We supply treatment equipment to physiotherapy and skin clinics, which want to share one laser between several rooms.
We need a wheeled laser treatment console with an arm that brings the treatment head to the couch.

1. We sell 150 a year. Works cost is to be 9,000 euros or less, and all tools together 50,000 euros or less.
2. Parked, with its hose but without its pedal: at most 520 mm wide, 950 mm long, 1,300 mm high and 75 kg.
3. At its lowest the arm holds the head's pivot at least 300 mm from the arm's upright axis. It lifts the head by 250 mm, swings 80 degrees each way and tilts the head through 80 degrees.
4. The arm stays where it is left: with head and hose (2 kg), with a 1 kg attachment added, and with the head off. Moving it takes 60 N or less at the head. Someone leaning on the head with 200 N does no damage.
5. The operator treats with the head in the hand, up to 500 mm from the arm's end. A parked head cannot emit.
6. Pulsed light at 1,064 nm, with a 3 mm spot in plain sight. Our attachments have an M14 x 1 male thread, 7 mm long.
7. Supply 230 V, 1,200 W, through a lead with a C19 connector. Rooms reach 25 °C and have no water connection.
8. An emergency stop and the room's door contact end emission. Stored voltage is under 60 V within 5 s. IEC 60601-1 and IEC 60601-2-22 apply.
9. The console stands locked on a 10 degree slope.
10. The lamp can be changed without realigning the mirrors.
11. Touchscreen, foot pedal, and a place in front to hang goggles, up to 2 kg.
12. The maker is a small builder of medical equipment. It has no press for large mouldings, and two fitters build each unit.

## Design

**What the arm has to carry**

Head, hose and attachment make 3 kg. With their weight taken at the head's pivot, 352 mm out, that is 3 × 9.81 × 0.352 = 10.4 N·m at the shoulder. The arm itself adds about 5 N·m. With the head off, only those 5 N·m remain, so no single balance suits all three cases. Friction must cover the difference and still let one hand move the arm with 60 N.

**Motors, counterweight or spring**

A motorised shoulder needs over 15 N·m, a reducer and a brake, and each further joint needs its own drive. The operator's hand is on the head anyway, so motors add cost and a hazard beside the patient for little use. So I leave them out.

Friction alone would have to hold 15 N·m, and lifting would take twice that: 30 / 0.352 = 85 N, which is too much. A counterweight 100 mm behind the shoulder would weigh about 12 kg.

I choose a 200 N gas spring inside the arm. At the low stop its line passes 50 mm from the shoulder, which gives 10 N·m. The lever falls to 31 mm at full lift, as the load's lever falls too. The imbalance is an estimated 6.6 N·m at most, downward with the attachment and upward with the head off.

**Three joints that stay put**

At the shoulder, disc springs press two cheeks onto friction discs with 830 N. The discs give 2 × 0.35 × 830 × 0.0137 = 8.0 N·m and the bush flanges about 2.5, so 10.5 N·m holds the 6.6. The 16 mm pin turns with the arm but floats 2 mm each way, so one nut loads both discs as they wear.

The turret turns in two 6008 bearings, 96 mm apart. Their 40 mm bore is set by the lines: a 30 mm way through the spindle takes two water tubes, two lamp cores and four more leads. A wave spring gives 500 × 0.35 × 0.0365 = 6.4 N·m of drag. On a 10 degree slope the loaded arm pulls with 15 × sin 10° = 2.6 N·m. Dowels stop the turn at 90 degrees each way, which saves the hoses.

The head's pivot has its own friction washers, an estimated 5.6 N·m against 2.8.

The beam is 30 × 35 × 3 mm aluminium box. With 200 N at the head, its innermost access hole sees 200 × 0.295 = 59 N·m on about 2,400 mm³, or 25 MPa.

**Taking the head off and putting it back**

A hook or cradle would leave the head loose while the arm moves. Instead the head slides on a steel T-shoe behind two brass gibs. A plunger drops into a safety notch 12 mm short of home and then into the home notch, so a head that stops just short of home does not fall. A ball detent holds the head, by estimate with 31 N, while the knob is pulled. With hose and attachment up to 3 × 9.81 = 29 N hangs on it, too near for a load above a patient. The ball plunger must be a stronger one, its force to be found by trial; the head then comes off harder, but must do so before the pull drags the arm down. The shoulder has (10.5 − 6.6) / 0.346 = 11 N to spare, so off its low stop the arm follows above about 40 N. The shoe forces open a switch in the line to shutter and firing gate.

**Light, water and lamp**

Rod and lamp lie side by side in an acetal chamber with a ceramic reflector. Each has a quartz flow tube with a 1 mm gap; 4 l/min through the lamp's 22 mm² gives 3 m/s. The lens has a focal length of 300 mm and stands about 72 mm from the skin, so a 4 mm beam narrows to 4 × (1 − 72/300) = 3.0 mm. The distance tip is a ring on two stems, which leaves the spot visible.

With no water connection, a closed loop gives its heat to two radiators with four fans. At half their free flow, 400 m³/h, 900 W warms the air by about 7 K. All water ports in the console lie below the power shelf.

**Stopping the stored energy**

Four 4,700 µF capacitors at 400 V hold 1,500 J. Key, emergency stop and door contact lie in series with the contactor's coil, so software cannot hold it in. When the chain opens, a 68 ohm resistor drains the bank: 68 × 0.0188 × ln(400/60) = 2.4 s.

**A narrow base with its weight low**

The 8.7 kg transformer and the tank stand on a 4 mm steel base plate. Six sawn aluminium uprights carry two shelves, and the rear four carry an 8 mm top plate with the turret, so no cover takes the arm's load. A welded frame would need truing and would shut the shelves in. Bolted uprights let the fitters load each shelf on the bench and lower it in.

The width limit keeps the track narrow. The skirt hides the 50 mm castors from the foot, so castor brakes are out of reach; a floor lock with its tread at the rear has to do the work. On the slope 62 × 9.81 × sin 10° = 106 N pulls, against 300 N × 0.6 = 180 N at its rubber feet. Across the slope the castors swivel, and the weight, taken 190 mm ahead of the rear axle, turns the console with 106 × 0.19 = 20 N·m. The feet, 70 mm from the middle, hold only 180 × 0.07 = 13 N·m: they must stand further apart, or the castors be locked too.

**Covers for 150 a year**

Injection moulds for shells of this size would spend the tool budget on one or two pieces. The eleven large covers are vacuum-formed from 3 mm ABS in one-sided tools, then routed and painted. This asks for draft and for seams where a shell must leave its tool. Flat covers are laser-cut. Only two small brackets, 18 a console together, earn moulds; odd blocks are printed.

**Building and servicing**

Base, wheels, tank and pump come first, then the shelves, turret, side frames and console covers. The arm follows, then the head on its shoe, the lines and the hose. Side shells slide 12 mm forward onto pegs and come off for service, while inner covers keep the power bay shut. For a lamp change, both head casings and the black laser cover come off. The lamp slides out rearward past the rear mirror's mount, which stays dowelled.

**Check against the brief**

1. Volume and cost: not costed; works cost and tools are to be worked out before release. The unpowered arm, formed covers and bolted frame serve the aim.
2. Size: met, at about 470 × 900 × 1,235 mm. Mass: 62 kg by estimate, to be weighed.
3. Reach 352 × cos 11° = 346 mm and lift 352 × (sin 66° − sin 11°) = 254 mm: met. Tilt 90 degrees: met, though at its aft end on the low stop the hose lies against the screen, which must not take it for a finger: to be tested. Swing: met, 90 degrees each way. The low stop sets this: 10 degrees further down, the hood of a head aft of plumb would meet the console past 40 degrees to the near side. On the stop, the hood's end passes at 1,010 + 352 × sin 10.8° − 255 = 821 mm over the console's edge at 816 mm, which leaves 5 mm, less what tolerances and the squeezed buffers take; that is to be worked out.
4. Holding: to be tested, 10.5 against 6.6 N·m. Hand force: (10.5 + 6.6) / 0.352 = 49 N, to be tested. The 200 N lean: to be tested on the whole arm.
5. Hand treatment: met, with about 770 mm of free hose. Parked interlock: provided, to be tested.
6. Wavelength and thread: met. Spot: 3.0 mm calculated, to be tested.
7. Inlet: met, C20. Power: about 1,030 W of outputs at 90 % efficiency is 1,144 W, but at 85 % 1,212 W: to be measured, and the charger set lower if need be. Cooling at 25 °C: to be tested.
8. Discharge: 2.4 s calculated. This, the stop chain and IEC 60601-2-22 are to be tested. IEC 60601-1: missed until the console has its side feet, the better floor lock and the stronger detent, and then to be tested.
9. Slope: missed across it, with 13 against 20 N·m, until the floor lock is changed, and then to be tested. With the centre of gravity taken at 600 mm, the slope shifts it 106 mm and the loaded arm about 35 mm, against some 175 mm to the tipping line.
10. Lamp change: met by the layout.
11. Screen and pedal: met. Goggles: 20 N × 60 mm gives only 24 MPa in the 8 mm hook, but its bracket and the front shell are to be tested.
12. Maker's limits: met for the press; no large moulding is needed. The two fitters' hours have yet to be worked out.

A hazard and a trade-off remain. The narrow track means that a hard push high on the side can still tip the console. The console must therefore have a foot on each side that folds out for treatment, and in for wheeling and parking, where 520 mm is the limit. Their reach is to be worked out, and the push test of IEC 60601-1 done with them out and folded. Folded, they leave the track as narrow as it is now, so each side shell also carries the sign against pushing, 40 mm across and high up, where a hand would push. The turret stands 85 mm off centre, so at the low stop, with 352 × cos 11° = 346 mm of reach, the head's pivot comes 196 mm past the far side but only 26 mm past the near one.

Open points, not yet in the model below; all hold up its release:
- side feet
- stronger detent
- floor lock that also holds across a slope

design.py (build123d, millimetres) builds the pieces and their assembly, and ends with product, the parts list, where each made piece names the folder of its shop programs. Its other words: bodies: what moves as one, the first standing still; joins: how the copies of a body hold; joints: a tree, each at 0 in the pose drawn; stops: copies that meet at the end of a range; loops: pins that close a linkage; followers: pushed along until they touch; rolls: how it runs on the floor; cables: drawn only; order: each copy with the way it comes from, and how far; show: about six seconds of the product at work; along: threaded on before the wire is fixed; beside: lies by the product; yearly: how many are made in a year; spec: the ratings, loads, sizes and flows of such a product; drives: what moves each axis; tools: tool points with their payload. Part 1 of 6:

FILE: design.py
"""Wheeled laser treatment console with a hand-guided, gas-balanced arm. The front is -x, the near side -y."""
import math
from bisect import bisect
from functools import cache

from build123d import *


UP, DOWN, FORE, AFT, NEAR, FAR = (0, 0, 1), (0, 0, -1), (-1, 0, 0), (1, 0, 0), (0, -1, 0), (0, 1, 0)
SIDES = (-1, 1)
PITCH = {3: 0.5, 4: 0.7, 5: 0.8, 6: 1, 8: 1.25, 10: 1.5, 12: 1.75}
CLEAR = {3: 3.4, 4: 4.5, 5: 5.5, 6: 6.6, 8: 9, 12: 13}
CLINCH_HOLE = {3: 4.2, 4: 5.4, 5: 6.4}
LEAD_IN, DOWEL_FIT = 0.5, 0.02  # a dowel's hole is reamed so much under size

# ---- the console's skin
WALL, DRAFT, SEAM, BOND = 3, 3, 0.3, 0.1  # SEAM: half a gap between covers; BOND: a glue line
SKIRT_Z, LIP_Z, DECK_Z = 62, 638, 834
SEAM_X, RIDGE_X, REAR_X = -183, -22, 246
HALF_W, PANEL_HALF_W = 203, 181
PANEL_SLOPE, PANEL_T, LIP_T = 29, 4, 4
DECK_FLAT_X, DECK_R = 20, 620
NOSE_DEPTH, PANEL_DEPTH = 155, 141
BELLY = [(40, 112), (62, 123), (100, 138), (210, 160), (350, 171), (465, 168), (560, 156), (637, 141), (660, 136)]  # z, depth ahead of the seam
ARCH_TOP = [(-200, 62), (-130, 68), (-60, 83), (-10, 116), (30, 171), (77, 225), (128, 259), (190, 276), (270, 278)]  # x, z
ARCH_FLARE = [(-200, 0), (-183, 0), (-60, 12), (60, 24), (130, 25), (270, 25)]  # x, how far it stands out
SWEEP = [(-200, 164), (-160, 152), (-128, 148), (-100, 168), (-60, 214), (-16, 280), (18, 360), (47, 432), (78, 490), (116, 540), (161, 572), (208, 586), (270, 584)]  # x, z
BROW = [(-200, 505), (-165, 552), (-144, 586), (-125, 609), (-102, 627), (-73, 637), (-40, 636), (270, 650)]  # x, z
SCOOP = [(-200, 13), (-150, 13), (-90, 9), (-30, 0), (270, 0)]  # x, how deep the band between sweep and brow lies
PROUD = [(-200, 0), (10, 0), (110, 5), (246, 9), (270, 9)]  # x, how far all above the sweep stands out
SHOULDER_LINE = [(-200, 631), (-183, 638), (-140, 657), (-57, 692), (36, 712), (134, 722), (270, 718)]  # x, z
SIDE_OPENING = [(-108, 579, 6), (-91, 545, 60), (-88, 440, 500), (-108, 325, 300), (-140, 246, 22), (-162, 244, 4), (-160, 374, 80), (-131, 440, 1.5), (-157, 422, 3), (-153, 490, 200), (-145, 533, 40)]
WHEEL_ARCH = [(52, 0), (80, 222, 125), (300, 232), (300, 0)]
SIDE_LINER_X, SIDE_LINER_Z, SIDE_LINER_PLAY, HOT_BEND_R = (-178, -50), (95, 232, 596), 0.5, 6  # inside faces; its foot, floor and roof
SHELL_SLIDE, CATCH_X, CATCH_NECK, CATCH_DEEP = 12, (-132, -106), 12, 10  # a side shell slides forward onto its pegs, and two catches go behind the side frame
REAR_OUTLINE = [(172, 62, 24), (172, 212, 24), (203, 262, 40), (208, 791, 40)]  # y, z, radius
REAR_OPENING, REAR_OPENING_Z, REAR_EDGE_R = (244, 590, 12), 420, 10
PUSH_SIGN, PUSH_SIGN_AT = (40, 0.5), (-10, 672)  # across, thick; x, z on the flat band under the shoulder

# ---- fittings on the front: y, z
STOP_AT, KEY_AT, SWITCH_X = (96, 546), (60, 517), -347
STOP_PAD_R, KEY_PAD_R, SWITCH_T, SWITCH_HOLE = 33, 21, 4, 22.3
VENT_AT, VENT_W = (75, 535), 9
VENTS = [(57, 192, 320), (81, 198, 312), (105, 200, 305), (129, 203, 298)]  # radius, from and to degrees
SOCKET_AT, SOCKET_X, SOCKET_BOSS_D, SOCKET_HOLE, PLUG_L = (142, 138), -322, 32, 16.2, 46
PORT_AT, PORT_STAND, PORT_PITCH = (184, -0.4), 9, 47  # z and place round the front; D-sub 25
HOLDER_AT, HOLDER_STAND, HOLDER_BAR_L, HOLDER_BAR_D, HOLDER_PITCH = (544, -0.53), 24, 76, 20, 44
HOOK_X, HOOK_SUNK, HOOK_RISE, HOOK_REACH, HOOK_D, HOOK_R, GRIP_L, GRIP_D = 6, 3, 30, 52, 8, 12, 36, 14
SKIRT_SCREW = (-196, 78)  # x, z

# ---- screen: x runs up the slope from the ridge
SCREEN_X, RECESS, RECESS_DEEP, RECESS_SLOPE, RECESS_R = -156, (240, 290), 10, 30, 19
BEZEL_T, BEZEL_LIP, BEZEL_FLANGE = 12, 3, 17
DISPLAY, GASKET_T, GASKET_GAP = (226, 276, 36), 1.5, 1.1  # 12.1 inch panel
DISPLAY_SCREWS = [(SCREEN_X + x, y) for x in (-60, 60) for y in (-154, 154)]

# ---- chassis
BASE_Z, BASE_T, BASE_X, BASE_HALF_W = 86, 4, (-270, 240), 160
FLOOR_Z = BASE_Z + BASE_T
BAR_X, BAR_W, BAR_T, BAR_HALF_L = -202, 40, 16, 178
CASTOR_AT, CASTOR_TRAIL, CASTOR_R = (-210, 160), 22, 25
BAR_BOLTS = [(BAR_X + x, y) for x in (-8, 8) for y in (-100, 100)]
LOCK_PIVOT, LOCK_FOOT, LOCK_FOOT_R, LOCK_FOOT_Y, LOCK_TREAD_X, LOCK_SWING = (170, 62), (220, 20), 10, 70, 325, 14  # floor lock: x, z
LOCK_SCREWS = [(LOCK_PIVOT[0] + x, y) for x in (-22, 22) for y in (-26, 26)]
WHEEL_X, WHEEL_R, WHEEL_Y, WHEEL_W, AXLE_D = 200, 100, 188, 44, 15
HUB_Y, HUB_L, CAP_R, CAP_SKIRT_R, CAP_TAB_T, CAP_GAP = 188, 32, 79, 72, 1.2, 62  # CAP_GAP: degrees that the cutter runs between two tabs
AXLE_BLOCK, AXLE_BOLT_X = (172, 226, 35, 34), 183  # from x, to x, width, height
POST, POST_Y, POST_X = 20, 135, (-150, -30, 215)
TOP_Z, TOP_T, FRONT_POST_TOP = 722, 8, 590
SHELF_Z, SHELF_T, SHELF_X, SHELF_LIP = (350, 570), 3, (-235, 225), 28
SHELF_SCREW_Z = [z - 18 for z in SHELF_Z]
FRAME_SCREW_Z, FRAME_T = 685, 3
FRAME_Y = POST_Y + POST / 2
PEG_Z, SIDE_SCREW_Z, PANEL_SCREW_Z = (190, 600), (310, 530), (160, 430, 660)
SIDE_BLOCK, PEG_D, PEG_HOLE, COVER_BLOCK, COVER_BLOCK_DROP, MOULD_DRAFT = (18, 28), 6, 6.4, (30, 12), 18, 0.6
STANDOFF_L, REAR_PANEL_T, REAR_PANEL, REAR_PANEL_Z = 45, 1.5, (296, 630, 10), 420
REAR_PANEL_X = POST_X[2] + POST / 2 + STANDOFF_L
REAR_SCREW_Z, ACCESS_HOLE = (205, 465, 700), 11
PIPE_HOLE = 50
SERVICE_X, SERVICE_Z, SERVICE_T = (-22, 207), (326, 682), 1.5
SERVICE_SCREWS = [(x, z) for x in (0, 185) for z in (336, 672)]
SEAM_SEAL_T = 2.4  # a D section as high as the deck is thick; squeezed by a fifth

# ---- cooling, supply and control: x, y on the base or a shelf; y, z on the rear panel
TANK_AT, TANK, STRAP_X, STRAP_W, STRAP_T, STRAP_SCREW_Y = (-165, 0), (180, 180, 160), (-225, -105), 16, 1.5, 106
STRAP_PAD, STRAP_GAP, STRAP_PAD_Y = (16, 24, 6), 4, 72  # foam, squeezed by a third
TANK_STOP, TANK_STOP_PITCH, TANK_PLAY = (4.3, 10, 12), 126, 1  # bore, outside, height; two at each end keep the tank from sliding out under its straps
PUMP_AT, PUMP_FEET, BUFFER_H = (60, -76), (50, 80), 15
TRANSFORMER_AT, FILTER_AT, FLOW_AT, BASE_EARTH_AT = (60, 58), (135, -80), (160, 100), (130, 135)
FILTER_SCREWS = [(FILTER_AT[0], FILTER_AT[1] + y) for y in (-37, 37)]
FLOW_SCREWS = [(FLOW_AT[0] + x, FLOW_AT[1]) for x in (-12, 12)]
RADIATOR_Z, RADIATOR_T, FAN_Y, FAN_PITCH, FAN_T, FAN_WIRE = (235, 415), 30, 61, 105, 25, 1.6
RADIATOR_TAPS, RISER_X = (224, 104), 194  # all ports lie under the power shelf; RISER_X: where the tube between the radiators stands
CAPACITORS, CAPACITOR_D, CAPACITOR_H, TERMINAL_PITCH, BUS_T, CAPACITOR_HOLE = [(x, y) for x in (-185, -100) for y in (-43, 43)], 76, 135, 31.8, 2, 18
GUARD_X, GUARD_L, GUARD_H, GUARD_HALF_W, GUARD_SLIT = -142, 172, 170, 86, 1  # GUARD_L: between its end walls
GUARD_LEADS_Y, GUARD_LEAD_Z, GUARD_LEAD_HOLE = (-20, -8, 12, 26), 152, 7  # plus and minus to the charger, and to the switches
GUARD_SCREWS = [(GUARD_X + x, y) for x in (-60, 60) for y in (-108, 108)]
CHARGER_AT, SIMMER_AT, IGBT_AT, RESISTOR_AT, FUSE_AT = (80, -53), (160, 80), (2, 85), (5, 30), (110, 28)
SERIES_AT = (78, 6)  # the second IGBT hangs under the control shelf
SUPPLY_AT, MAINS_FILTER_AT, CONTACTOR_AT, BOARD_AT, SHELF_EARTH_AT = (120, -68), (165, 42), (170, 98), (-110, 0), (185, 0)
CHARGER_FEET, SIMMER_FEET, SUPPLY_FEET = (180, 100), (74, 44), (117, 77)
EAR_PITCH, IGBT_PITCH = 80, 93  # the first for resistor, fuse holder, mains filter and contactor
BOARD, BOARD_LIFT, BOARD_T = (150, 100), 9, 1.6
BOARD_SCREWS = [(x, side * y) for x, y in ((-70, 45), (0, 28), (70, 45)) for side in SIDES]
BOARD_PLUGS = {"supply": (66, -28), "pump": (66, -12), "fans": (66, 2), "contactor": (66, 17), "lamp": (66, 30), "key": (-50, 43), "stop": (-36, 43), "door": (-22, 43),
               "head": (0, 43), "pulse": (28, 43), "display": (-50, -43), "service": (-30, -43), "pedal": (-12, -43), "flow": (6, -43), "level": (22, -43), "probe": (36, -43)}
INLET_AT, BREAKER_AT, INTERLOCK_AT, INTERLOCK_HOLE, EARTH_AT = (-75, 620), (0, 620), (75, 620), 12.2, (-75, 665)
WATER_PORTS = {"drain": (-65, 140), "fill": (55, 140), "overflow": (18, 140)}
INLET_CUT, INLET_PITCH, BREAKER_CUT, BREAKER_PITCH = (32.6, 25), 42, (34, 38), 52  # IEC 60320 C20

# ---- turret but for its cover
TURRET_AT, TURRET_RANGE = (85, 85), 90
PEDESTAL_ROWS = [(820, -112, 98, 86), (837, -108, 95, 83), (870, -96, 89, 73), (910, -76, 82, 57), (945, -60, 75, 48), (975, -49, 70, 44)]  # z, front, rear, half width
PEDESTAL_Z, PEDESTAL_SCREW_Z, PEDESTAL_SCREW_X = 837, 897, (-40, 40)
COLLAR_D, DECK_HOLE = 164, 106
BEARING, OUTER_SEAT, INNER_SEAT = (40, 68, 15), 67.98, 40.01  # 6008; the middles of N7 and k6
BEARING_Z, HOUSING_TOP = (727, 823), 838
HOUSING_SPIGOT, HOUSING_FLANGE, HOUSING_BODY, HOUSING_RIM, HOUSING_PCD = 76, 106, 80, 102, 90
FRICTION_T, WAVE_T, WAVE_FREE, STOP_PIN_D, STOP_PIN_R = 2, 3, 3.6, 6, 45
RING_KEY_D, RING_KEY_R = 3, 36
SPINDLE_Z, SPINDLE_FLANGE_D, SPINDLE_HEAD_D, SPINDLE_BORE = (714, 852, 884), 78, 64, 30  # foot, ledge, top
STOP_PIN_Z = 847
CHEEK_Y, CHEEK_T, CHEEK_R = 16.5, 8, 45
CHEEK_BOLTS = [(x, z) for x in (-20, 20) for z in (860, 876)]
CHEEK_DOWELS, CHEEK_DOWEL = [(x, 868) for x in (-20, 20)], (5, 45)

# ---- arm: its own frame has the shoulder's axis as origin and -x along the beam
SHOULDER_Z, ARM_LIFT, SHOULDER_RANGE = 1010, 17, (0, 55)  # on its low stop the head swings clear of the console
SHOULDER_R, ARM_HALF_W, TIP_HALF_W, ARM_EDGE_R, ARM_L, TAPER_FROM = 81, 42, 35, 20, 490, 80
SHOULDER_PIN_D, BUSH_D, HUB_R = 16, 18, 18
BUFFER_AT, BUFFER_D, BUFFER_L, CROSS_PIN_D = (-30, 8), 12, 10, 8
SHROUD_GAP, SHROUD_HALF_W, SHROUD_SPAN, SHROUD_FOOT = 1.4, 29, (-54, 2), (-53, -38)  # it covers the notch behind the shoulder; degrees up from aft
BEAM, BEAM_WALL, BEAM_X, BEAM_Z = (30, 35), 3, (-420, -40), 39
BEAM_EARTH_AT, LINER_WALL, LINER_RIM, LINER_L = (-68, 66), 1.3, 2, 4
KNUCKLE_SCREWS, LUG_SCREWS = (-105, -55), (-223, -183)
ANCHOR_AT, LUG_PIN, LUG_W = (-28, SHOULDER_Z - 42), (-205, 18), 24  # the gas spring's pins, on the turret and on the arm
GAS_L, GAS_STROKE, GAS_EYE_T, EYE_SPACER_L = 245, 80, 10, 11.2
CHEEK_SPACER, EYE_SPACER = (5, 8), (8.2, 12)  # inside and outside
ARM_SCREW, EAR_SCREWS, EAR_T = (-378, 47), [(-413, 46.5), (-394, 46.5)], 8
TIP_T, ELBOW_Z, ELBOW_R, ELBOW_CUFF, HOSE_D, LAMP_Z, LAMP_SCREWS_Y = 12, 36, 38, 12, 24, 66, (-10, 10)
LAMP, LAMP_TAP = (20, 40, 20), 9
POCKET_X, POCKET_Y, TIP_POCKET, FORK_Y = (-432, -228), 31, (-190, 16), 26  # openings in the arm's underside

# ---- head: its own frame has the hanger's pin as origin, -z toward the hose and +x along the laser's beam
HANGER_AT, HEAD_TILT, HEAD_RANGE = (-350, -38), 44, (-30, 60)  # the range counts from square to the arm
HEAD_R, HEAD_HALF_W, HEAD_L, HEAD_EDGE_R, HEAD_RECESS = 73, 30, 150, 9, 2
HEAD_OUTLINE = [(-HEAD_R, -190), (44, -190), (44, -121, 8), (78, -99, 20), (110, -42, 20), (HEAD_R, -8, 12), (HEAD_R, HEAD_R, HEAD_R), (-HEAD_R, HEAD_R, HEAD_R)]
HEAD_PANEL = [(-45, -126, 10), (-20, -126, 10), (58, -93, 14), (92, -45, 10), (57, -14, 14), (57, 57, 50), (-45, 57, 50)]
PILLARS, NOSE_SCREW, HEAD_VENTS, HEAD_VENT = [(-58, -13), (-58, -95)], (75, -54), (-37, 32), (7, 19)
HEAD_GROOVE = (3, 68, 0.8)  # between the front screws: wide, long, deep
FAR_SCREW = (72, -65)  # the far casing's third screw
FLANGE_X, FLANGE_T, HOSE_X = (-HEAD_R, 44), 12, -31
HOOD_ROWS = [(0, -66, 38, 24), (-18, -66, 28, 23), (-38, -62, 4, 21), (-66, -56, -6, 19), (-90, -49, -13, 17)]  # z, front, rear, half width
HOOD_T, HOOD_SCREWS = 6, [(-66, -23), (37, 23)]
CLAMP_Z, CLAMP_SCREWS, CLAMP_SEAT, CLAMP_RIBS, CLAMP_BITE = -60, [(HOSE_X + x, -70) for x in (-17.5, 17.5)], 9, (-66, -76, -86), 0.5  # the far half of the neck clamps the hose
PLUG_SCREWS, PLUG_SEAT, PLUG_TAP = [(x, -14) for x in (-37, -7)], 16, 5.5
BLADE_T, BLADE_HALF_W, BLADE_SCREWS, HANGER_PIN_D, HEAD_STOP_R, HEAD_STOP_D = 10, 19, (-12, 12), 8, 16.5, 6
FRICTION_WASHER_D, FRICTION_WASHER_T, PRESSURE_PLATE_T = 26, 1.5, 3
CHASSIS_Y, CHASSIS_T, FLANGE_SCREWS, HEAD_EARTH_AT, PILLAR_D = 13, 8, (-58, 26), (-60, -120), 8
SHOE_Z, SHOE_HALF_W, WING_HALF_W, DOCK_DEEP, DOCK_PLAY, DOCK_TRAVEL = (-24, 26), 16, 30, 3, 0.1, 110  # the head slides onto a T-shoe
WING_TAPER, GIB_TAPER, FLOOR_TAPER, CHASSIS_TOP = (7.5, 1.4), (8, 1.5), (9, 2), 36  # the dock's lead-ins: long, deep
LATCH_THREAD, DETENT_THREAD, DOCK_SWITCH_THREAD = (8, 0.75), (8, 1), (6, 0.5)
GIB, GIB_T, GIB_SCREWS = (19, 43, -20, CHASSIS_TOP), 4, [(36.5, -10), (36.5, 22)]  # from x, to x, from z, to z
DOCK_SWITCH_AT, DOCK_SWITCH_L, DOCK_SWITCH_PRESS = (26, -2), 22, 1.2
DETENT_AT, DETENT_L, DETENT_BALL, DETENT_TRAVEL, DETENT_HOLE, DETENT_PULL = (-26, -13), 16, 4.5, 1.5, 4.5, 0.35  # the hole lies so much past the ball, which thus draws the head home
LATCH_AT, LATCH_PIN_D, LATCH_TRAVEL, LATCH_KNOB_D, RAMP_D, RAMP_SLOPE, RAMP_END = (11.5, 18), 4, 5, 21, 6, 20, -2
LATCH_WAY, LATCH_NOTCHES = 4.6, [(12, 2.5), (1, 5.5)]  # the safety notch and the home notch: how far short of home the pin drops in
CONNECTOR_X, CONNECTOR, CONNECTOR_PITCH = -22, (50, 20), 62
HEAD_BOARD_AT, HEAD_BOARD, HEAD_BOARD_PITCH = (-23, -114), (60, 32), 52
HEAD_BOARD_PLUGS = {"hose": (0, -10.5), "dock": (-6, 10.5), "optics": (4.5, 10.5), "shutter": (15.5, 10.5), "trigger": (24.6, 10.5)}
TRIGGER_AT, TRIGGER_PITCH = (30, -100), 34

# ---- laser: each piece on the beam has a frame with z along the beam and x toward the lamp
AXIS_Z, CHAMBER_X, MOUNT_X, SHUTTER_X, LENS_X = -46, -2, (-51, 47), 59.5, 71  # in the head
ROD_D, ROD_L, FLASH_X, FLASH_D, ARC_L, CAVITY_BORE, REFLECTOR_WALL = 4, 95, 16, 6, 60, 16, 2
CAVITY_X, CAVITY_L, CAVITY_SCREWS, CAVITY_DOWELS, CAVITY_PORT_Z = (-12, 38), 80, [(31, -17), (31, 24)], [(-6, -24), (-6, 24)], (13, -33)  # the ports: in, out
FLOW_GAP, FLOW_WALL, CAP_L, CAP_SEAT, CAP_POCKET, CAP_WAY = 1, 1, 10, 2, 7, 5  # the water's gap round rod and lamp, the flow tubes' wall, and the caps that hold them
CAVITY_SINK, CARTRIDGE, TRIGGER_PIN, END_REFLECTOR_T = (9.5, 5.2), (10, 11), (2, 6, 8), 2  # a screw's counterbore; a port's bore and depth; pin, thread and its length
END_T, END_PLAY, END_SCREWS = 5, 0.3, [(x, y) for x in (-8.5, 24.5) for y in (-9.5, 9.5)]
CHAMBER_GASKET_T, GASKET_RIM, GASKET_SEAT, CORD, GLAND = 1, 2.2, 0.8, 1.5, (1.2, 2)  # gasket and O-rings are squeezed by a fifth
CONTACT, CONTACT_LEAD_Z = (10, 13), 5  # the lamp contact's boot: across, long
OPTIC_D, APERTURE, DOWEL, DOWEL_OUT = 12.7, 8, (3, 10), 4
MOUNT_SIZE, MOUNT_SCREW, MOUNT_DOWELS = (19, 12), (0, 8), [(-6, 8), (6, 8)]
SHUTTER_SIZE, SHUTTER_SCREWS, SHUTTER_STROKE = (-11, 28, 8), [(10, 4), (23, 4)], 8
LENS_HOLDER, LENS_SCREWS, LENS_DOWELS, CUBE, CUBE_Z, DIODE_D = (22, 33), [(-7, 4), (7, 21)], [(7, 4), (-7, 21)], 10, 13, 6
TIP_THREAD, TIP_SOCKET, DISTANCE_TIP_L, DISTANCE_TIP_BORE = (14, 1, 7), 11, 42, 10  # M14 x 1 and its length
TIP_STEM_W, TIP_RING_H, TIP_ROOT = 4, 1.5, 7
LASER_COVER, LASER_COVER_WALL, LASER_COVER_Y, LASER_COVER_SCREWS = (-67, 70.8, -83, -27), 3, -18, [(-51, -23), (51, -23)]  # in the head: from x, to x, from z, to z

# ---- pedal
PEDAL_AT, PEDAL_TURN = (-503, 169), -43
PEDAL_BASE, PEDAL_T, PEDAL_FOOT_H, PEDAL_LIP = (146, 154), 2, 3, 34
HOOP_Y, HOOP_W, HOOP_SLOT, HOOP_TOP, HOOP_FOOT, HOOP_T = -24, 104, 26, 137, 10, 4
PEDAL_HOLES, PEDAL_FEET = (66, 122), (112, 128)


# ================================================================ tools of the drawing board

def facing(point, way, across=None):
    return Location(Plane(origin=point, x_dir=across, z_dir=way) if across else Plane(origin=point, z_dir=way))


def polar(r, angle, at=(0, 0)):
    return at[0] + r * math.cos(math.radians(angle)), at[1] + r * math.sin(math.radians(angle))


def grid(pitch, at=(0, 0)):
    return [(at[0] + i * pitch[0] / 2, at[1] + j * pitch[1] / 2) for i in SIDES for j in SIDES]


def pair(pitch, at=(0, 0)):
    return [(at[0] + i * pitch / 2, at[1]) for i in SIDES]


def shifted(points, at):
    return [(at[0] + x, at[1] + y) for x, y in points]


def at_x(x, points):
    return [(x, y, z) for y, z in points]


def at_y(y, points):
    return [(x, y, z) for x, z in points]


def at_z(z, points):
    return [(x, y, z) for x, y in points]


def steps(a, b, count):
    return [a + (b - a) * k / count for k in range(count + 1)]


def block(x0, x1, y0, y1, z0, z1, mode=Mode.ADD):
    with Locations(((x0 + x1) / 2, (y0 + y1) / 2, (z0 + z1) / 2)):
        Box(abs(x1 - x0), abs(y1 - y0), abs(z1 - z0), mode=mode)


def boss(points, way, d, height):
    with Locations(*[facing(p, way) for p in points]):
        Cylinder(d / 2, height, align=(Align.CENTER, Align.CENTER, Align.MIN))


def bore(points, way, d, depth):
    """Holes whose mouths lie at the points and look along way."""
    with Locations(*[facing(p, way) for p in points]):
        Cylinder(d / 2, depth, align=(Align.CENTER, Align.CENTER, Align.MAX), mode=Mode.SUBTRACT)


def tapped(points, way, d, depth):
    """Blind tapped holes: the core hole runs two pitches past the thread."""
    bore(points, way, d, depth)
    bore(points, way, round(d - PITCH[d] + 0.001, 1), depth + 2 * PITCH[d])


def lead_in(points, way, d):
    with Locations(*[facing(p, way) for p in points]):
        Cone(d / 2 - 0.1, d / 2 + LEAD_IN, LEAD_IN + 0.1, align=(Align.CENTER, Align.CENTER, Align.MAX), mode=Mode.SUBTRACT)


def turn(*section, mode=Mode.ADD):
    """Revolves a section of (radius, z) or (radius, z, corner radius) about z."""
    revolve(Plane.XZ * rounded(*section), Axis.Z, mode=mode)


def tube(inside, outside, z0, z1):
    turn((inside / 2, z0), (outside / 2, z0), (outside / 2, z1), (inside / 2, z1))


def prism(face, plane, start, end, mode=Mode.ADD):
    extrude(plane.offset(start) * face, amount=end - start, dir=plane.z_dir, mode=mode)


def rounded(*corners):
    """A face through corners (x, y) or (x, y, radius)."""
    turns, points = [], [Vector(*c[:2]) for c in corners]
    for k, corner in enumerate(corners):
        p, r = points[k], corner[2] if len(corner) > 2 else 0
        a, b = (points[k - 1] - p).normalized(), (points[(k + 1) % len(points)] - p).normalized()
        half = math.radians(a.get_angle(b)) / 2
        turns.append((p + a * (r / math.tan(half)), p + (a + b).normalized() * (r / math.sin(half) - r), p + b * (r / math.tan(half))) if r else (p, p, p))
    lines = [Edge.make_line(a[2], b[0]) for a, b in zip(turns, turns[1:] + turns[:1]) if (a[2] - b[0]).length > 1e-6]
    face = Face(Wire(lines + [Edge.make_three_point_arc(*t) for t in turns if (t[0] - t[2]).length > 1e-6]))
    return face if face.normal_at().Z > 0 else -face


def oblong(x0, x1, y0, y1, r=0):
    return rounded((x0, y0, r), (x1, y0, r), (x1, y1, r), (x0, y1, r))


def centred(length, width, r=0, at=(0, 0)):
    return oblong(at[0] - length / 2, at[0] + length / 2, at[1] - width / 2, at[1] + width / 2, r)


def slots(length, width, places):
    return [centred(length, width, min(length, width) / 2, at) for at in places]


def pierce(faces, plane, start, end):
    extrude([plane.offset(start) * face for face in faces], amount=end - start, dir=plane.z_dir, mode=Mode.SUBTRACT)


def arc_slot(r, start, end, width, at=(0, 0)):
    with BuildSketch() as slot:
        SlotArc(Edge.make_three_point_arc(*(polar(r, a, at) for a in (start, (start + end) / 2, end))), width)
    return slot.face()


def folded(path, t, r):
    """The section of a sheet that lies to the left of a path, its corners bent to the inside radius r."""
    points, near, far = [Vector(p) for p in path], [], []
    ways = [(b - a).normalized() for a, b in zip(points, points[1:])]
    for p, a, b in zip(points, ways[:1] + ways, ways + ways[-1:]):
        side, bend = Vector(-a.Y - b.Y, a.X + b.X) / (1 + a.dot(b)), a.cross(b).Z
        near.append((p.X, p.Y, (r + t * (bend > 0)) * (abs(bend) > 1e-6)))
        far.append((p.X + side.X * t, p.Y + side.Y * t, (r + t * (bend < 0)) * (abs(bend) > 1e-6)))
    return rounded(*near, *far[::-1])


def hat_path(half_w, height, t, foot):
    return [(-foot, 0), (-half_w, 0), (-half_w, height - t), (half_w, height - t), (half_w, 0), (foot, 0)]


# ================================================================ the skin

def through(rows, x, column=1):
    """The value at x of a fair curve through the rows, which never overshoots them."""
    xs, ys = [r[0] for r in rows], [r[column] for r in rows]
    k = min(max(bisect(xs, x) - 1, 0), len(xs) - 2)
    rate = [(ys[i + 1] - ys[i]) / (xs[i + 1] - xs[i]) for i in range(len(xs) - 1)]
    slope = [rate[0], *(2 * p * q / (p + q) if p * q > 0 else 0 for p, q in zip(rate, rate[1:])), rate[-1]]
    h = xs[k + 1] - xs[k]
    t = (x - xs[k]) / h
    return (1 + 2 * t) * (1 - t) ** 2 * ys[k] + t * (1 - t) ** 2 * h * slope[k] + t * t * (3 - 2 * t) * ys[k + 1] + t * t * (t - 1) * h * slope[k + 1]


def ease(t):
    return (1 - math.cos(math.pi * min(max(t, 0), 1))) / 2


def between(a, b, t):
    return tuple(p + (q - p) * t for p, q in zip(a, b))


def bezier(points, t):
    while len(points) > 1:
        points = [between(a, b, t) for a, b in zip(points, points[1:])]
    return points[0]


def under(surface, u, v, depth, e=1e-4):
    """The point that lies depth under a surface, square to it."""
    point = surface(u, v)
    a, b = ([q - p for p, q in zip(point, near)] for near in (surface(u + e, v), surface(u, v + e)))
    normal = [a[i - 2] * b[i - 1] - a[i - 1] * b[i - 2] for i in range(3)]
    return tuple(p - n * depth / math.hypot(*normal) for p, n in zip(point, normal))


def profile(surface, u, spans, depth, axis):
    """The section of a surface where the coordinate axis (0, 1, 2) is u, depth under it: one edge for each span of v."""
    def point(v):
        at = u
        for _ in range(4 if depth else 1):
            found = under(surface, at, v, depth)
            at += u - found[axis]
        return Vector(*(u if i == axis else c for i, c in enumerate(found)))
    rows = [[point(v) for v in span] for span in spans]
    return [Edge.make_spline(row, parameters=list(range(len(row)))) if len(row) > 2 else Edge.make_line(*row) for row in rows]


def skin(surface, stations, spans, axis, top=0, bottom=WALL):
    """A sheet of even thickness under a surface, lofted through its stations."""
    wires = []
    for u in stations:
        outer, inner = profile(surface, u, spans, top, axis), profile(surface, u, spans, bottom, axis)
        wires.append(Wire([*outer, Edge.make_line(outer[-1] @ 1, inner[-1] @ 1), *inner[::-1], Edge.make_line(inner[0] @ 0, outer[0] @ 0)]))
    return Solid.make_loft(wires)


def solid_under(surface, stations, spans, axis, depth, back):
    """All that lies deeper than depth under a surface, back to the corners that back gives for the ends of each section."""
    wires = []
    for u in stations:
        edges = profile(surface, u, spans, depth, axis)
        corners = [edges[-1] @ 1, *back(edges[0] @ 0, edges[-1] @ 1), edges[0] @ 0]
        wires.append(Wire([*edges, *(Edge.make_line(a, b) for a, b in zip(corners, corners[1:]))]))
    return Solid.make_loft(wires)


def panel_z(x):
    return DECK_Z + (x - RIDGE_X) * math.tan(math.radians(PANEL_SLOPE))


def top_z(x, blend):
    """Height of the top, over screen and deck, with the ridge rounded over blend."""
    run = (x - RIDGE_X - math.hypot(x - RIDGE_X, blend)) / 2
    return panel_z(RIDGE_X + run) - (DECK_R - math.sqrt(DECK_R**2 - max(x - DECK_FLAT_X, 0) ** 2))


def shoulder(low, high, t, crown_z):
    """The rounded shoulder from a point of the wall up to a point of the top."""
    return bezier([low, (*between(low, high, 0.25)[:2], low[2] + 0.85 * (crown_z - low[2])), high], t)


def plan(depth, half, t):
    """The front's outline from above: t runs from the near seam (-1) over the middle to the far one (1)."""
    x, y = bezier([(depth, 0), (depth, 0.8 * half), (0.8 * depth, half - 0.04 * depth), (0, half)], abs(t))
    return SEAM_X - x, math.copysign(y, t)


def front_surface(z, t):
    return (*plan(through(BELLY, z), HALF_W, t), z)


def nose_surface(t, s):
    x, y = plan(PANEL_DEPTH, PANEL_HALF_W, -t)
    return shoulder((*plan(NOSE_DEPTH, HALF_W, -t), LIP_Z), (x, y, panel_z(x)), s, panel_z(x))


@cache
def side_lines(x):
    """Heights and half widths at which the side's bands meet, from the skirt to the shoulder."""
    def edges(rows, width):
        rise = width / 2 * math.hypot(1, (through(rows, x + 6) - through(rows, x - 6)) / 12)
        return through(rows, x) - rise, through(rows, x) + rise
    upper = HALF_W + through(PROUD, x)
    scoop = upper - through(SCOOP, x) * ease((x - SEAM_X - 1) / 22)
    arch = HALF_W + through(ARCH_FLARE, x)
    return [SKIRT_Z - 22, *edges(ARCH_TOP, 24), *edges(SWEEP, 17), *edges(BROW, 17), through(SHOULDER_LINE, x)], [arch, arch, HALF_W, HALF_W, scoop, scoop, upper, upper]


def side_surface(x, v):
    """The near side; v counts its bands upward: arch, its ramp, wall, sweep, scoop, brow, wall, shoulder."""
    (zs, ws), k = side_lines(x), min(int(v), 7)
    if k == 7:
        return shoulder((x, -ws[7], zs[7]), (x, -PANEL_HALF_W, top_z(x, 5)), v - 7, top_z(x, 25))
    return x, -(ws[k] + (ws[k + 1] - ws[k]) * ease(v - k)), zs[k] + (zs[k + 1] - zs[k]) * (v - k)


def pedestal_surface(z, t):
    """The pedestal's near half: t runs from its rear (-1) to its front (1)."""
    front, rear, half = (through(PEDESTAL_ROWS, z, k) for k in (1, 2, 3))
    reach = (rear - front) / 2
    x, y = bezier([(0, half), (0.72 * reach, half), (reach - 0.05 * half, 0.72 * half), (reach, 0)], abs(t))
    return (front + rear) / 2 - math.copysign(x, t), -y, z


def nose_skin():
    """The nose's sheet, lofted through upright sections that fan round the front."""
    wires = []
    for t in steps(-1.04, 1.04, 40):
        rows = [[Vector(under(nose_surface, t, s, depth)) for s in steps(-0.08, 1.12, 12)] for depth in (0, WALL)]
        if abs(t) > 1:
            rows = [[Vector(rows[0][0].X, p.Y, p.Z) for p in row] for row in rows]
        outer, inner = (Edge.make_spline(row, parameters=list(range(len(row)))) for row in rows)
        wires.append(Wire([outer, Edge.make_line(outer @ 1, inner @ 1), inner, Edge.make_line(inner @ 0, outer @ 0)]))
    return Solid.make_loft(wires)


FRONT_NET = (steps(SKIRT_Z - 18, LIP_Z + 18, 24), [steps(-1.05, 1.05, 30)], 2)
SIDE_NET = ([SEAM_X - 12 + 4.5 * k + 0.07 * k * k for k in range(56)], [steps(k, k + 1, n) for k, n in enumerate((1, 10, 1, 6, 1, 6, 1))] + [steps(7, 8.15, 10)], 0)
PEDESTAL_NET = (steps(824, 972, 10), [steps(-1.06, 1.06, 22)], 2)


@cache
def front_body(depth):
    return solid_under(front_surface, *FRONT_NET, depth, lambda a, b: [b + Vector(15, 1, 0), a + Vector(15, -1, 0)])


@cache
def pedestal_body(depth):
    return solid_under(pedestal_surface, *PEDESTAL_NET, depth, lambda a, b: [b + Vector(0, 5, 0), a + Vector(0, 5, 0)])


def on_front(z, t):
    """A frame on the front shell: z looks out of it, x runs level toward the near side."""
    point = Vector(front_surface(z, t))
    return facing(point, point - Vector(under(front_surface, z, t, 1)), point - Vector(front_surface(z, t + 1e-4)))


def plan_face(depth, half, back):
    """The front's outline from above, run straight on to x = back."""
    bow = Edge.make_spline([Vector(plan(depth, half, t)) for t in steps(-1, 1, 40)], parameters=list(range(41)))
    face = Face(Wire([bow, *Wire.make_polygon([bow @ 1, (back, half), (back, -half), bow @ 0], close=False).edges()]))
    return face if face.normal_at().Z > 0 else -face


def drafted(outline, plane, depth, height):
    """A drafted prism on an outline that lies 5 under the plane, its walls set in by depth."""
    start = 5 + depth / math.sin(math.radians(DRAFT))
    return Solid.extrude_taper(plane.offset(-start) * outline, plane.z_dir * (start + height), DRAFT)


@cache
def arm_outline():
    with BuildSketch() as outline:
        with BuildLine():
            top = Line((0, SHOULDER_R), (-330, SHOULDER_R))
            crown = JernArc(top @ 1, top % 1, 1500, 1.6)
            tip = PolarLine(crown @ 1, 160, direction=crown % 1)
            disc = ThreePointArc((0, SHOULDER_R), (SHOULDER_R, 0), polar(SHOULDER_R, -122))
            throat = TangentArc(disc @ 1, (-100, -43), tangent=disc % 1)
            belly = TangentArc(throat @ 1, (-250, -10), tangent=throat % 1)
            chin = JernArc(belly @ 1, belly % 1, 1200, 3.6)
            jaw = PolarLine(chin @ 1, 208, direction=chin % 1)
            Line(jaw @ 1, tip @ 1)
        make_face()
    return outline.face()


@cache
def arm_body(depth):
    """The arm's near half, depth under its skin."""
    slope = (ARM_HALF_W - TIP_HALF_W) / (ARM_L - TAPER_FROM)
    with BuildPart() as body:
        add(drafted(arm_outline(), Plane.XZ, depth, ARM_HALF_W + 2))
        flank = rounded((100, depth - ARM_HALF_W), (-TAPER_FROM, depth - ARM_HALF_W, 1500), (-TAPER_FROM - 500, depth - ARM_HALF_W + 500 * slope), (-TAPER_FROM - 500, -60), (100, -60))
        prism(flank, Plane.XY, -120, 120, Mode.SUBTRACT)
        fillet([e for e in body.edges() if e.bounding_box().max.Y < -20 and e.center().X > -510], ARM_EDGE_R - depth)
    return body.solid()


@cache
def head_body(depth):
    """The head's near half, depth under its skin, with the sunk panel in its face."""
    with BuildPart() as body:
        add(drafted(rounded(*HEAD_OUTLINE), Plane.XZ, depth, HEAD_HALF_W - depth))
        fillet([e for e in body.faces().sort_by(Axis.Y)[0].edges() if e.center().Z > -180], HEAD_EDGE_R - depth)
        floor = Face(rounded(*HEAD_PANEL).outer_wire().offset_2d(depth * math.tan(math.radians(15)) + 0.01))
        mouth = Face(floor.outer_wire().offset_2d((HEAD_RECESS + 0.5) * math.tan(math.radians(60))))
        loft([Plane.XZ.offset(HEAD_HALF_W - HEAD_RECESS - depth) * floor, Plane.XZ.offset(HEAD_HALF_W + 0.5 - depth) * mouth], ruled=True, mode=Mode.SUBTRACT)
    return body.solid()


@cache
def rear_body(depth):
    with BuildPart() as body:
        outline = rounded(*REAR_OUTLINE, *[(-y, z, r) for y, z, r in REAR_OUTLINE[::-1]])
        add(drafted(outline, Plane.YZ.offset(REAR_X), depth, REAR_PANEL_X + REAR_PANEL_T + WALL - depth - REAR_X))
        fillet(body.faces().sort_by(Axis.X)[-1].edges(), REAR_EDGE_R - depth)
    return body.solid()


# ---- frames of the moving and the slanted groups
TURRET = Location((*TURRET_AT, 0))
ARM = Location((*TURRET_AT, SHOULDER_Z), (0, ARM_LIFT, 0))
HANGER = ARM * Location((HANGER_AT[0], 0, HANGER_AT[1]))
HEAD = HANGER * Location((0, 0, 0), (0, HEAD_TILT - ARM_LIFT, 0))
SCREEN = Location((RIDGE_X, 0, DECK_Z), (0, -PANEL_SLOPE, 0))
PEDAL = Location((*PEDAL_AT, PEDAL_FOOT_H), (0, 0, PEDAL_TURN))
PORT, HOLDER = on_front(*PORT_AT), on_front(*HOLDER_AT)
FLIP = Location((0, 0, 0), (180, 0, 0))


def on_deck(x):
    """A frame on the deck's underside."""
    lean = math.degrees(math.asin(max(x - DECK_FLAT_X, 0) / DECK_R))
    return Location((x, 0, top_z(x, 0)), (0, lean, 0)) * Location((0, 0, -WALL))


# the faces that the covers' blocks are bonded under: screen, deck and lip plate
BLOCK_SEATS = [*(SCREEN * Location((SCREEN_X + x, 0, -BEZEL_T)) for x in (-100, 100)), on_deck(2), on_deck(195), Location((-165, 0, LIP_Z - LIP_T - BOND))]
BLOCK_SCREWS = [(p.X, p.Z) for p in ((seat * Location((0, 0, -COVER_BLOCK_DROP))).position for seat in BLOCK_SEATS)]


# ================================================================ covers

@cache
def switch_pad(grow):
    """The teardrop round the emergency stop and the key, in y and z."""
    (a, ra), (b, rb) = (STOP_AT, STOP_PAD_R + grow), (KEY_AT, KEY_PAD_R + grow)
    way = math.degrees(math.atan2(b[1] - a[1], b[0] - a[0]))
    spread = math.degrees(math.acos((ra - rb) / math.dist(a, b)))
    with BuildSketch() as pad:
        with BuildLine():
            large = ThreePointArc(*(polar(ra, way + k, a) for k in (spread, 180, -spread)))
            small = ThreePointArc(*(polar(rb, way + k, b) for k in (-spread, 0, spread)))
            Line(large @ 1, small @ 0)
            Line(small @ 1, large @ 0)
        make_face()
    return pad.face()


def front_openings():
    """Vent arcs, and the openings for switches, pedal socket and the port's lead, in y and z."""
    rounds = [(SOCKET_AT, SOCKET_BOSS_D + 2 * BOND), ((PORT.position.Y, PORT.position.Z), 11)]
    return [*(arc_slot(r, a, b, VENT_W, VENT_AT) for r, a, b in VENTS), switch_pad(BOND), *(centred(d, d, d / 2, at) for at, d in rounds)]


HOLDER_SCREWS = [(HOLDER * Location((x, 0, 6))).position for x, _ in pair(HOLDER_PITCH)]
HOLDER_WAY = Plane(HOLDER).z_dir


def make_front_shell():
    with BuildPart() as shell:
        add(skin(front_surface, *FRONT_NET))
        block(-400, SEAM_X - SEAM, -300, 300, SKIRT_Z, LIP_Z - LIP_T - 2 * BOND, Mode.INTERSECT)
        extrude([Plane.YZ.offset(-400) * face for face in front_openings()], amount=150, dir=AFT, mode=Mode.SUBTRACT)
        bore(HOLDER_SCREWS, HOLDER_WAY, CLEAR[4], 20)
        for side in SIDES:
            bore(at_y(side * (HALF_W + 2), [SKIRT_SCREW]), (0, side, 0), 8.5, 10)
    return shell.part


def make_nose():  # its seam with the side shells lets it leave a one-sided tool
    with BuildPart() as nose:
        add(nose_skin())
        block(-400, SEAM_X - SEAM, -300, 300, LIP_Z, DECK_Z, Mode.INTERSECT)
        prism(plan_face(PANEL_DEPTH, PANEL_HALF_W, 0), Plane.XY, LIP_Z - 10, DECK_Z, Mode.SUBTRACT)
    return nose.part


def make_lip_plate():  # closes the lip's overhang and ties nose and front shell together
    inner = FRAME_Y + FRAME_T
    with BuildPart() as plate:
        prism(plan_face(NOSE_DEPTH, HALF_W, SEAM_X + 40), Plane.XY, 0, LIP_T)
        for side in SIDES:
            prism(oblong(SEAM_X - SEAM, 0, *sorted((side * (inner + 26), side * 300)), 2), Plane.XY, 0, LIP_T, Mode.SUBTRACT)
        prism(oblong(-280, 0, -inner - 0.5, inner + 0.5, 30), Plane.XY, 0, LIP_T, Mode.SUBTRACT)
    return plate.part


@cache
def make_side_shell_near():
    with BuildPart() as shell:
        add(skin(side_surface, *SIDE_NET))
        block(SEAM_X + SEAM, REAR_X - SEAM, -300, -PANEL_HALF_W, SKIRT_Z, 900, Mode.INTERSECT)
        extrude([Plane.XZ * rounded(*outline) for outline in (SIDE_OPENING, WHEEL_ARCH)], amount=300, dir=NEAR, mode=Mode.SUBTRACT)
    return shell.part


def make_side_shell_far():
    return mirror(make_side_shell_near(), Plane.XZ)


def side_room(x, z):
    """Half the width between the side shells, less a glue line."""
    def outside(x, z):
        zs, ws = side_lines(x)
        k = bisect(zs, z) - 1
        return ws[k] + (ws[k + 1] - ws[k]) * ease((z - zs[k]) / (zs[k + 1] - zs[k]))
    reach = WALL + BOND
    return min(outside(x + i / 2, z + j / 2) - math.sqrt(reach**2 - (i * i + j * j) / 4) for i in range(-5, 6) for j in range(-5, 6) if math.hypot(i, j) < 2 * reach)


SIDE_LINER_Y = FRAME_Y + FRAME_T + SIDE_LINER_PLAY
SIDE_LINER_PATH = [(SIDE_LINER_X[0], SIDE_LINER_Z[0]), (SIDE_LINER_X[0], SIDE_LINER_Z[2]), (SIDE_LINER_X[1], SIDE_LINER_Z[2]), (SIDE_LINER_X[1], SIDE_LINER_Z[1]), (SIDE_LINER_X[0] + 1, SIDE_LINER_Z[1])]
CATCH_Z = (SIDE_LINER_Z[1] - WALL / 2, SIDE_LINER_Z[2] + WALL / 2)


def side_liner_trims():
    """For each leg of the liner: the plane of its inner face, and what the shell takes off its outer edge. Through a bend the edge runs level."""
    corners, trims = [Vector(p) for p in SIDE_LINER_PATH], []
    level = [min(side_room(p.X + x, p.Y + z) for x, z in grid((2 * HOT_BEND_R, 2 * HOT_BEND_R))) - 0.2 for p in corners]
    for k, (a, b) in enumerate(zip(corners, corners[1:])):
        way, length = (b - a).normalized(), (b - a).length
        out, start, end = Vector(-way.Y, way.X), HOT_BEND_R + 2 if k else 0, length - (HOT_BEND_R + 2 if k < 3 else 0)
        edge = [(u, min(side_room(p.X, p.Y) for p in (a + way * u, a + way * u + out * WALL))) for u in steps(start, end, round(length / 4))]
        ends = [(-WALL, level[k]), (start - 1, level[k])] if k else [], [(end + 1, level[k + 1]), (length + WALL, level[k + 1])] if k < 3 else []
        with BuildSketch() as trim:
            with BuildLine():
                add(Edge.make_spline([Vector(p) for p in edge]))
                far = [edge[-1], *ends[1]][-1][0], [*ends[0], edge[0]][0][0]
                Polyline(edge[-1], *ends[1], *((u, 2 * HALF_W) for u in far), *ends[0], edge[0])
            make_face()
        trims.append((Plane((a.X, 0, a.Y), (way.X, 0, way.Y), (out.X, 0, out.Y)), trim.face()))
    return trims


@cache
def make_side_liner_far():  # bonded inside a side shell, it shuts off the room behind the opening, backs the front seam, and catches in the side frame
    (tip, heel), inside = CATCH_X, FRAME_Y - SIDE_LINER_PLAY
    catch = rounded((heel, SIDE_LINER_Y), (heel - CATCH_NECK, SIDE_LINER_Y), (heel - CATCH_NECK, inside, 1), (tip + 5, inside), (tip, inside - 2, 1), (tip, inside - CATCH_DEEP, 2), (heel, inside - CATCH_DEEP, 3))
    with BuildPart() as liner:
        prism(folded(SIDE_LINER_PATH, WALL, HOT_BEND_R), Plane.XZ, -HALF_W - 10, -SIDE_LINER_Y)
        for plane, face in side_liner_trims():
            prism(face, plane, -HOT_BEND_R, WALL, Mode.SUBTRACT)
        for z in CATCH_Z:
            prism(catch, Plane.XY, z - WALL / 2, z + WALL / 2)
    return liner.part


def make_side_liner_near():
    return mirror(make_side_liner_far(), Plane.XZ)


PANEL_SCREWS, REAR_SCREWS, ACCESS_HOLES = ([(side * POST_Y, z) for side in SIDES for z in heights] for heights in (PANEL_SCREW_Z, REAR_SCREW_Z, SIDE_SCREW_Z))


def make_rear_cover():
    with BuildPart() as cover:
        add(rear_body(0))
        add(rear_body(WALL), mode=Mode.SUBTRACT)
        block(REAR_X + SEAM, 400, -300, 300, 0, 900, Mode.INTERSECT)
        prism(centred(*REAR_OPENING, (0, REAR_OPENING_Z)), Plane.YZ, REAR_X, 400, Mode.SUBTRACT)
        for d, points in ((CLEAR[5], REAR_SCREWS), (ACCESS_HOLE, PANEL_SCREWS)):  # the heads of the panel's own screws lie in the second
            bore(at_x(REAR_PANEL_X + 10, points), AFT, d, 12)
    return cover.part


DECK_FRONT, DECK_REAR = RIDGE_X + 2.9, REAR_X - 1
DECK_ANGLE = math.degrees(math.asin((DECK_REAR - DECK_FLAT_X) / DECK_R))


def make_deck():
    centre = (DECK_FLAT_X, DECK_Z - DECK_R)
    with BuildPart() as deck:
        with BuildSketch(Plane.XZ):
            with BuildLine():
                top, below = (CenterArc(centre, r, 90, -DECK_ANGLE) for r in (DECK_R, DECK_R - WALL))
                Polyline(top @ 0, (DECK_FRONT, DECK_Z), (DECK_FRONT, DECK_Z - WALL), below @ 0)
                Line(top @ 1, below @ 1)
            make_face()
        extrude(amount=PANEL_HALF_W - 2 * SEAM, both=True)
        add(Solid.make_cylinder(DECK_HOLE / 2, 30, Plane(on_deck(TURRET_AT[0]) * Location((0, TURRET_AT[1], -15)))), mode=Mode.SUBTRACT)
    return deck.part

def make_seam_seal():  # stuck to an edge of the deck, so that nothing spilt on top runs in
    with BuildPart() as seal:
        prism(rounded((0, 0), (SEAM_SEAL_T, 0, WALL / 2), (SEAM_SEAL_T, WALL, WALL / 2), (0, WALL)), Plane.XZ, 2 * SEAM - PANEL_HALF_W, PANEL_HALF_W - 2 * SEAM)
    return seal.part


def make_turret_collar():  # fills the gap between the falling deck and the pedestal
    with BuildPart() as collar:
        turn((DECK_HOLE / 2 + 1, 800), (COLLAR_D / 2, 800), (COLLAR_D / 2, PEDESTAL_Z - 1), (DECK_HOLE / 2 + 1, PEDESTAL_Z - 1))
        bore([(DECK_FLAT_X - TURRET_AT[0], -100, DECK_Z - DECK_R)], NEAR, 2 * (DECK_R + BOND), 200)
        block(-100, DECK_FLAT_X - TURRET_AT[0], -100, 100, 790, DECK_Z + BOND, Mode.SUBTRACT)
    return collar.part


def recess(grow):
    return centred(RECESS[0] + 2 * grow, RECESS[1] + 2 * grow, RECESS_R + grow, (SCREEN_X, 0))


def make_screen_panel():
    stretch = math.cos(math.radians(PANEL_SLOPE))
    bow = Edge.make_spline([Vector((x - RIDGE_X) / stretch, y) for x, y in (plan(PANEL_DEPTH - 0.8, PANEL_HALF_W - 0.8, t) for t in steps(-1, 1, 40))], parameters=list(range(41)))
    with BuildPart() as panel:
        with BuildSketch():
            with BuildLine():
                add(bow)
                Polyline(bow @ 1, (0, (bow @ 1).Y), (0, (bow @ 0).Y), bow @ 0)
            make_face()
        extrude(amount=PANEL_T, dir=DOWN)
        prism(recess(BEZEL_LIP + SEAM), Plane.XY, -PANEL_T, 0, Mode.SUBTRACT)
    return panel.part


RECESS_RUN = RECESS_DEEP / math.tan(math.radians(RECESS_SLOPE))


def make_bezel():
    with BuildPart() as bezel:
        prism(recess(BEZEL_LIP), Plane.XY, -BEZEL_T, 0)
        prism(recess(BEZEL_FLANGE), Plane.XY, -BEZEL_T, -PANEL_T - BOND / 2)  # bonded under the panel
        loft([recess(0), Plane.XY.offset(-RECESS_DEEP) * recess(-RECESS_RUN)], ruled=True, mode=Mode.SUBTRACT)
        prism(recess(-RECESS_RUN), Plane.XY, -BEZEL_T, 0, Mode.SUBTRACT)
        bore(at_z(-BEZEL_T, DISPLAY_SCREWS), DOWN, 5, BEZEL_T)
    return bezel.part


def make_screen_gasket():
    with BuildPart() as gasket:
        prism(recess(-8), Plane.XY, 0, GASKET_T)
        prism(recess(1 - RECESS_RUN), Plane.XY, 0, GASKET_T, Mode.SUBTRACT)
    return gasket.part


def bracket(reach, foot, hole, plane, thick):
    """A moulded bracket: an eye on the plane's origin, a foot that lies reach along its x, and a pocket between them."""
    r = hole / 2 + WALL
    slope = (foot / 2 - r) / (reach - r)
    inside = foot / 2 - WALL * (slope + math.hypot(1, slope))
    with BuildPart() as piece:
        extrude(plane * rounded((-r, -r, r - 1.5), (r, -r, WALL), (reach, -foot / 2, 1), (reach, foot / 2, 1), (r, r, WALL), (-r, r, r - 1.5)), amount=thick, taper=MOULD_DRAFT)
        pocket = rounded((r, WALL - r, 1), (reach - WALL, -inside, 1), (reach - WALL, inside, 1), (r, r - WALL, 1))
        extrude(plane * pocket, amount=thick - WALL, taper=MOULD_DRAFT, mode=Mode.SUBTRACT)
        fillet(piece.faces().filter_by(plane).sort_by(Axis(plane.origin, plane.z_dir))[1].edges(), WALL / 4)
        add(Solid.make_cone(hole / 2 + thick * math.tan(math.radians(MOULD_DRAFT)), hole / 2, thick, plane), mode=Mode.SUBTRACT)
    return piece.part


def make_cover_block():  # bonded under screen, deck and lip plate
    foot, thick = COVER_BLOCK
    return bracket(COVER_BLOCK_DROP - BOND / 2, foot, CLEAR[4], Plane((0, thick / 2, -COVER_BLOCK_DROP), UP, NEAR), thick)


def make_side_block():  # bonded to a side shell; it slides on a peg or takes a screw
    thick, foot = SIDE_BLOCK
    return bracket(HALF_W - WALL - BOND / 2 - POST_Y, foot, PEG_HOLE, Plane.YZ, thick)


@cache
def make_skirt_block_near():  # bonded inside the front shell at the end of the castor bar
    x, z = SKIRT_SCREW
    with BuildPart() as piece:
        block(x - 11, x + 12, -BAR_HALF_L, -HALF_W, z - 8, z + 8)
        add(front_body(WALL + BOND), mode=Mode.INTERSECT)
        bore([(x, -BAR_HALF_L, z)], FAR, CLEAR[4], 30)
        bore([(x, -BAR_HALF_L - 30, z)], NEAR, 8.5, 18)
    return piece.part


def make_skirt_block_far():
    return mirror(make_skirt_block_near(), Plane.XZ)


def make_switch_pad():
    with BuildPart() as pad:
        prism(switch_pad(0), Plane.YZ, 0, 30)
        prism(switch_pad(-2.4), Plane.YZ, SWITCH_T, 30, Mode.SUBTRACT)
        prism(rounded((8, 30), (40, 30), (40, 140), (28, 140), (11, 78)), Plane.XY, 450, 600, Mode.SUBTRACT)  # its back follows the shell
        bore(at_x(0, [STOP_AT, KEY_AT]), FORE, SWITCH_HOLE, SWITCH_T)
    return pad.part


def make_socket_boss():
    with BuildPart() as piece:
        r = SOCKET_BOSS_D / 2
        turn((SOCKET_HOLE / 2, 0), (r - 1, 0), (r, -1), (r, -30), (r - 2.4, -30), (r - 2.4, -SWITCH_T), (SOCKET_HOLE / 2, -SWITCH_T))
    return piece.part


def make_port_frame():
    with BuildPart() as frame:
        prism(centred(68, 24, 4), Plane.XY, -10, PORT_STAND)
        chamfer(frame.faces().sort_by(Axis.Z)[-1].edges(), 1.5)
        add(PORT.inverse() * front_body(-BOND), mode=Mode.SUBTRACT)
        prism(centred(40, 12, 1), Plane.XY, -10, PORT_STAND, Mode.SUBTRACT)  # D-sub 25
        bore(at_z(PORT_STAND, pair(PORT_PITCH)), UP, 2.3, 8)
    return frame.part


def make_holder_bracket():
    half = HOLDER_BAR_L / 2
    with BuildPart() as piece:
        prism(rounded((-half - 7, 20), (half + 7, 20), (half + 7, -HOLDER_STAND - 8, 2), (half, -HOLDER_STAND - 8), (half, -11, 2), (-half, -11, 2), (-half, -HOLDER_STAND - 8), (-half - 7, -HOLDER_STAND - 8, 2)), Plane((0, 0, 0), AFT, FAR), -8, 8)
        add(HOLDER.inverse() * front_body(-BOND), mode=Mode.SUBTRACT)
        bore([(-half - 7, 0, HOLDER_STAND)], FORE, CLEAR[5], 2 * half + 14)
        bore(at_z(9.5, pair(HOLDER_PITCH)), UP, 3.3, 20)
    return piece.part


def make_holder_pad():  # spreads the holder's screws inside the shell
    with BuildPart() as pad:
        prism(centred(HOLDER_PITCH + 18, 44, 5), Plane.XY, -12, 0)
        add(HOLDER.inverse() * front_body(WALL + BOND), mode=Mode.INTERSECT)
        bore(at_z(0, pair(HOLDER_PITCH)), UP, CLEAR[4], 12)
    return pad.part


def make_holder_bar():
    half, r = HOLDER_BAR_L / 2, HOLDER_BAR_D / 2
    with BuildPart() as bar:
        turn((0, -half), (r - 1, -half), (r, 1 - half), (r, half - 1), (r - 1, half), (0, half))
        tapped([(0, 0, half)], UP, 5, 11)
        tapped([(0, 0, -half)], DOWN, 5, 11)
        bore([(0, r, HOOK_X)], FAR, HOOK_D + 0.1, 14)
    return bar.part


def make_holder_hook():
    with BuildPart() as hook:
        with BuildLine() as path:
            FilletPolyline((0, -HOOK_SUNK, 0), (0, HOOK_RISE, 0), (-HOOK_REACH, HOOK_RISE, 0), radius=HOOK_R)
        sweep(Plane((0, -HOOK_SUNK, 0), z_dir=FAR) * centred(HOOK_D, HOOK_D, HOOK_D / 2), path.wire())
    return hook.part


GRIP_SECTION = [(GRIP_D / 2 - 2, 0), (GRIP_D / 2, GRIP_L / 3), (GRIP_D / 2, GRIP_L - 1), (GRIP_D / 2 - 1, GRIP_L)]


def make_holder_grip():
    with BuildPart() as grip:
        turn((0, 0), *GRIP_SECTION, (0, GRIP_L))
        bore([(0, 0, 0)], DOWN, HOOK_D + 0.1, GRIP_L - 8)
    return grip.part


def saddle():
    """The cut in the pedestal's top in which the shoulder turns."""
    with BuildSketch() as cut:
        with Locations((0, SHOULDER_Z)):
            Circle(SHOULDER_R + SHROUD_GAP + WALL + BOND)
        add(rounded((-18, SHOULDER_Z - 82), (-18, SHOULDER_Z), (-120, SHOULDER_Z), (-120, SHOULDER_Z - 66)))
    return cut.face()


PEDESTAL_SCREWS = [(x, PEDESTAL_SCREW_Z) for x in PEDESTAL_SCREW_X]


@cache
def make_pedestal_cover_near():
    with BuildPart() as cover:
        add(skin(pedestal_surface, *PEDESTAL_NET))
        block(-200, 200, -200, -SEAM, PEDESTAL_Z, 968, Mode.INTERSECT)
        prism(saddle(), Plane.XZ, -10, 100, Mode.SUBTRACT)
    return cover.part


def make_pedestal_cover_far():
    with BuildPart() as cover:
        add(mirror(make_pedestal_cover_near(), Plane.XZ, mode=Mode.PRIVATE))
        bore(at_y(100, PEDESTAL_SCREWS), FAR, 8.5, 100)
    return cover.part


def make_shoulder_shroud():  # bonded into the near pedestal cover; the arm's notch closes under it, out of a finger's reach
    r, axis, (low, high) = SHOULDER_R + SHROUD_GAP + WALL / 2, (0, SHOULDER_Z), SHROUD_FOOT
    with BuildPart() as shroud:
        prism(rounded(polar(r, low, axis), (*polar(r + 24, low, axis), 4), polar(r + 24, high, axis), polar(r, high, axis)), Plane.XZ, 1, SHROUD_HALF_W)
        add(pedestal_body(WALL + BOND), mode=Mode.INTERSECT)
        prism(arc_slot(r, *SHROUD_SPAN, WALL, axis), Plane.XZ, -SHROUD_HALF_W, SHROUD_HALF_W)
    return shroud.part


CHEEK_OUT = CHEEK_Y + CHEEK_T
PEDESTAL_SEAT, ARM_SEAT = 37.5, 22  # where the long screws' heads bear


@cache
def pedestal_block():
    with BuildPart() as piece:
        prism(centred(100, 16, 2, (0, PEDESTAL_SCREW_Z)), Plane.XZ, CHEEK_OUT, 100)
        add(pedestal_body(WALL + BOND), mode=Mode.INTERSECT)
    return piece.solid()


def make_pedestal_block_near():
    with BuildPart() as piece:
        add(pedestal_block())
        bore(at_y(-CHEEK_OUT, PEDESTAL_SCREWS), FAR, 5, 11)
    return piece.part
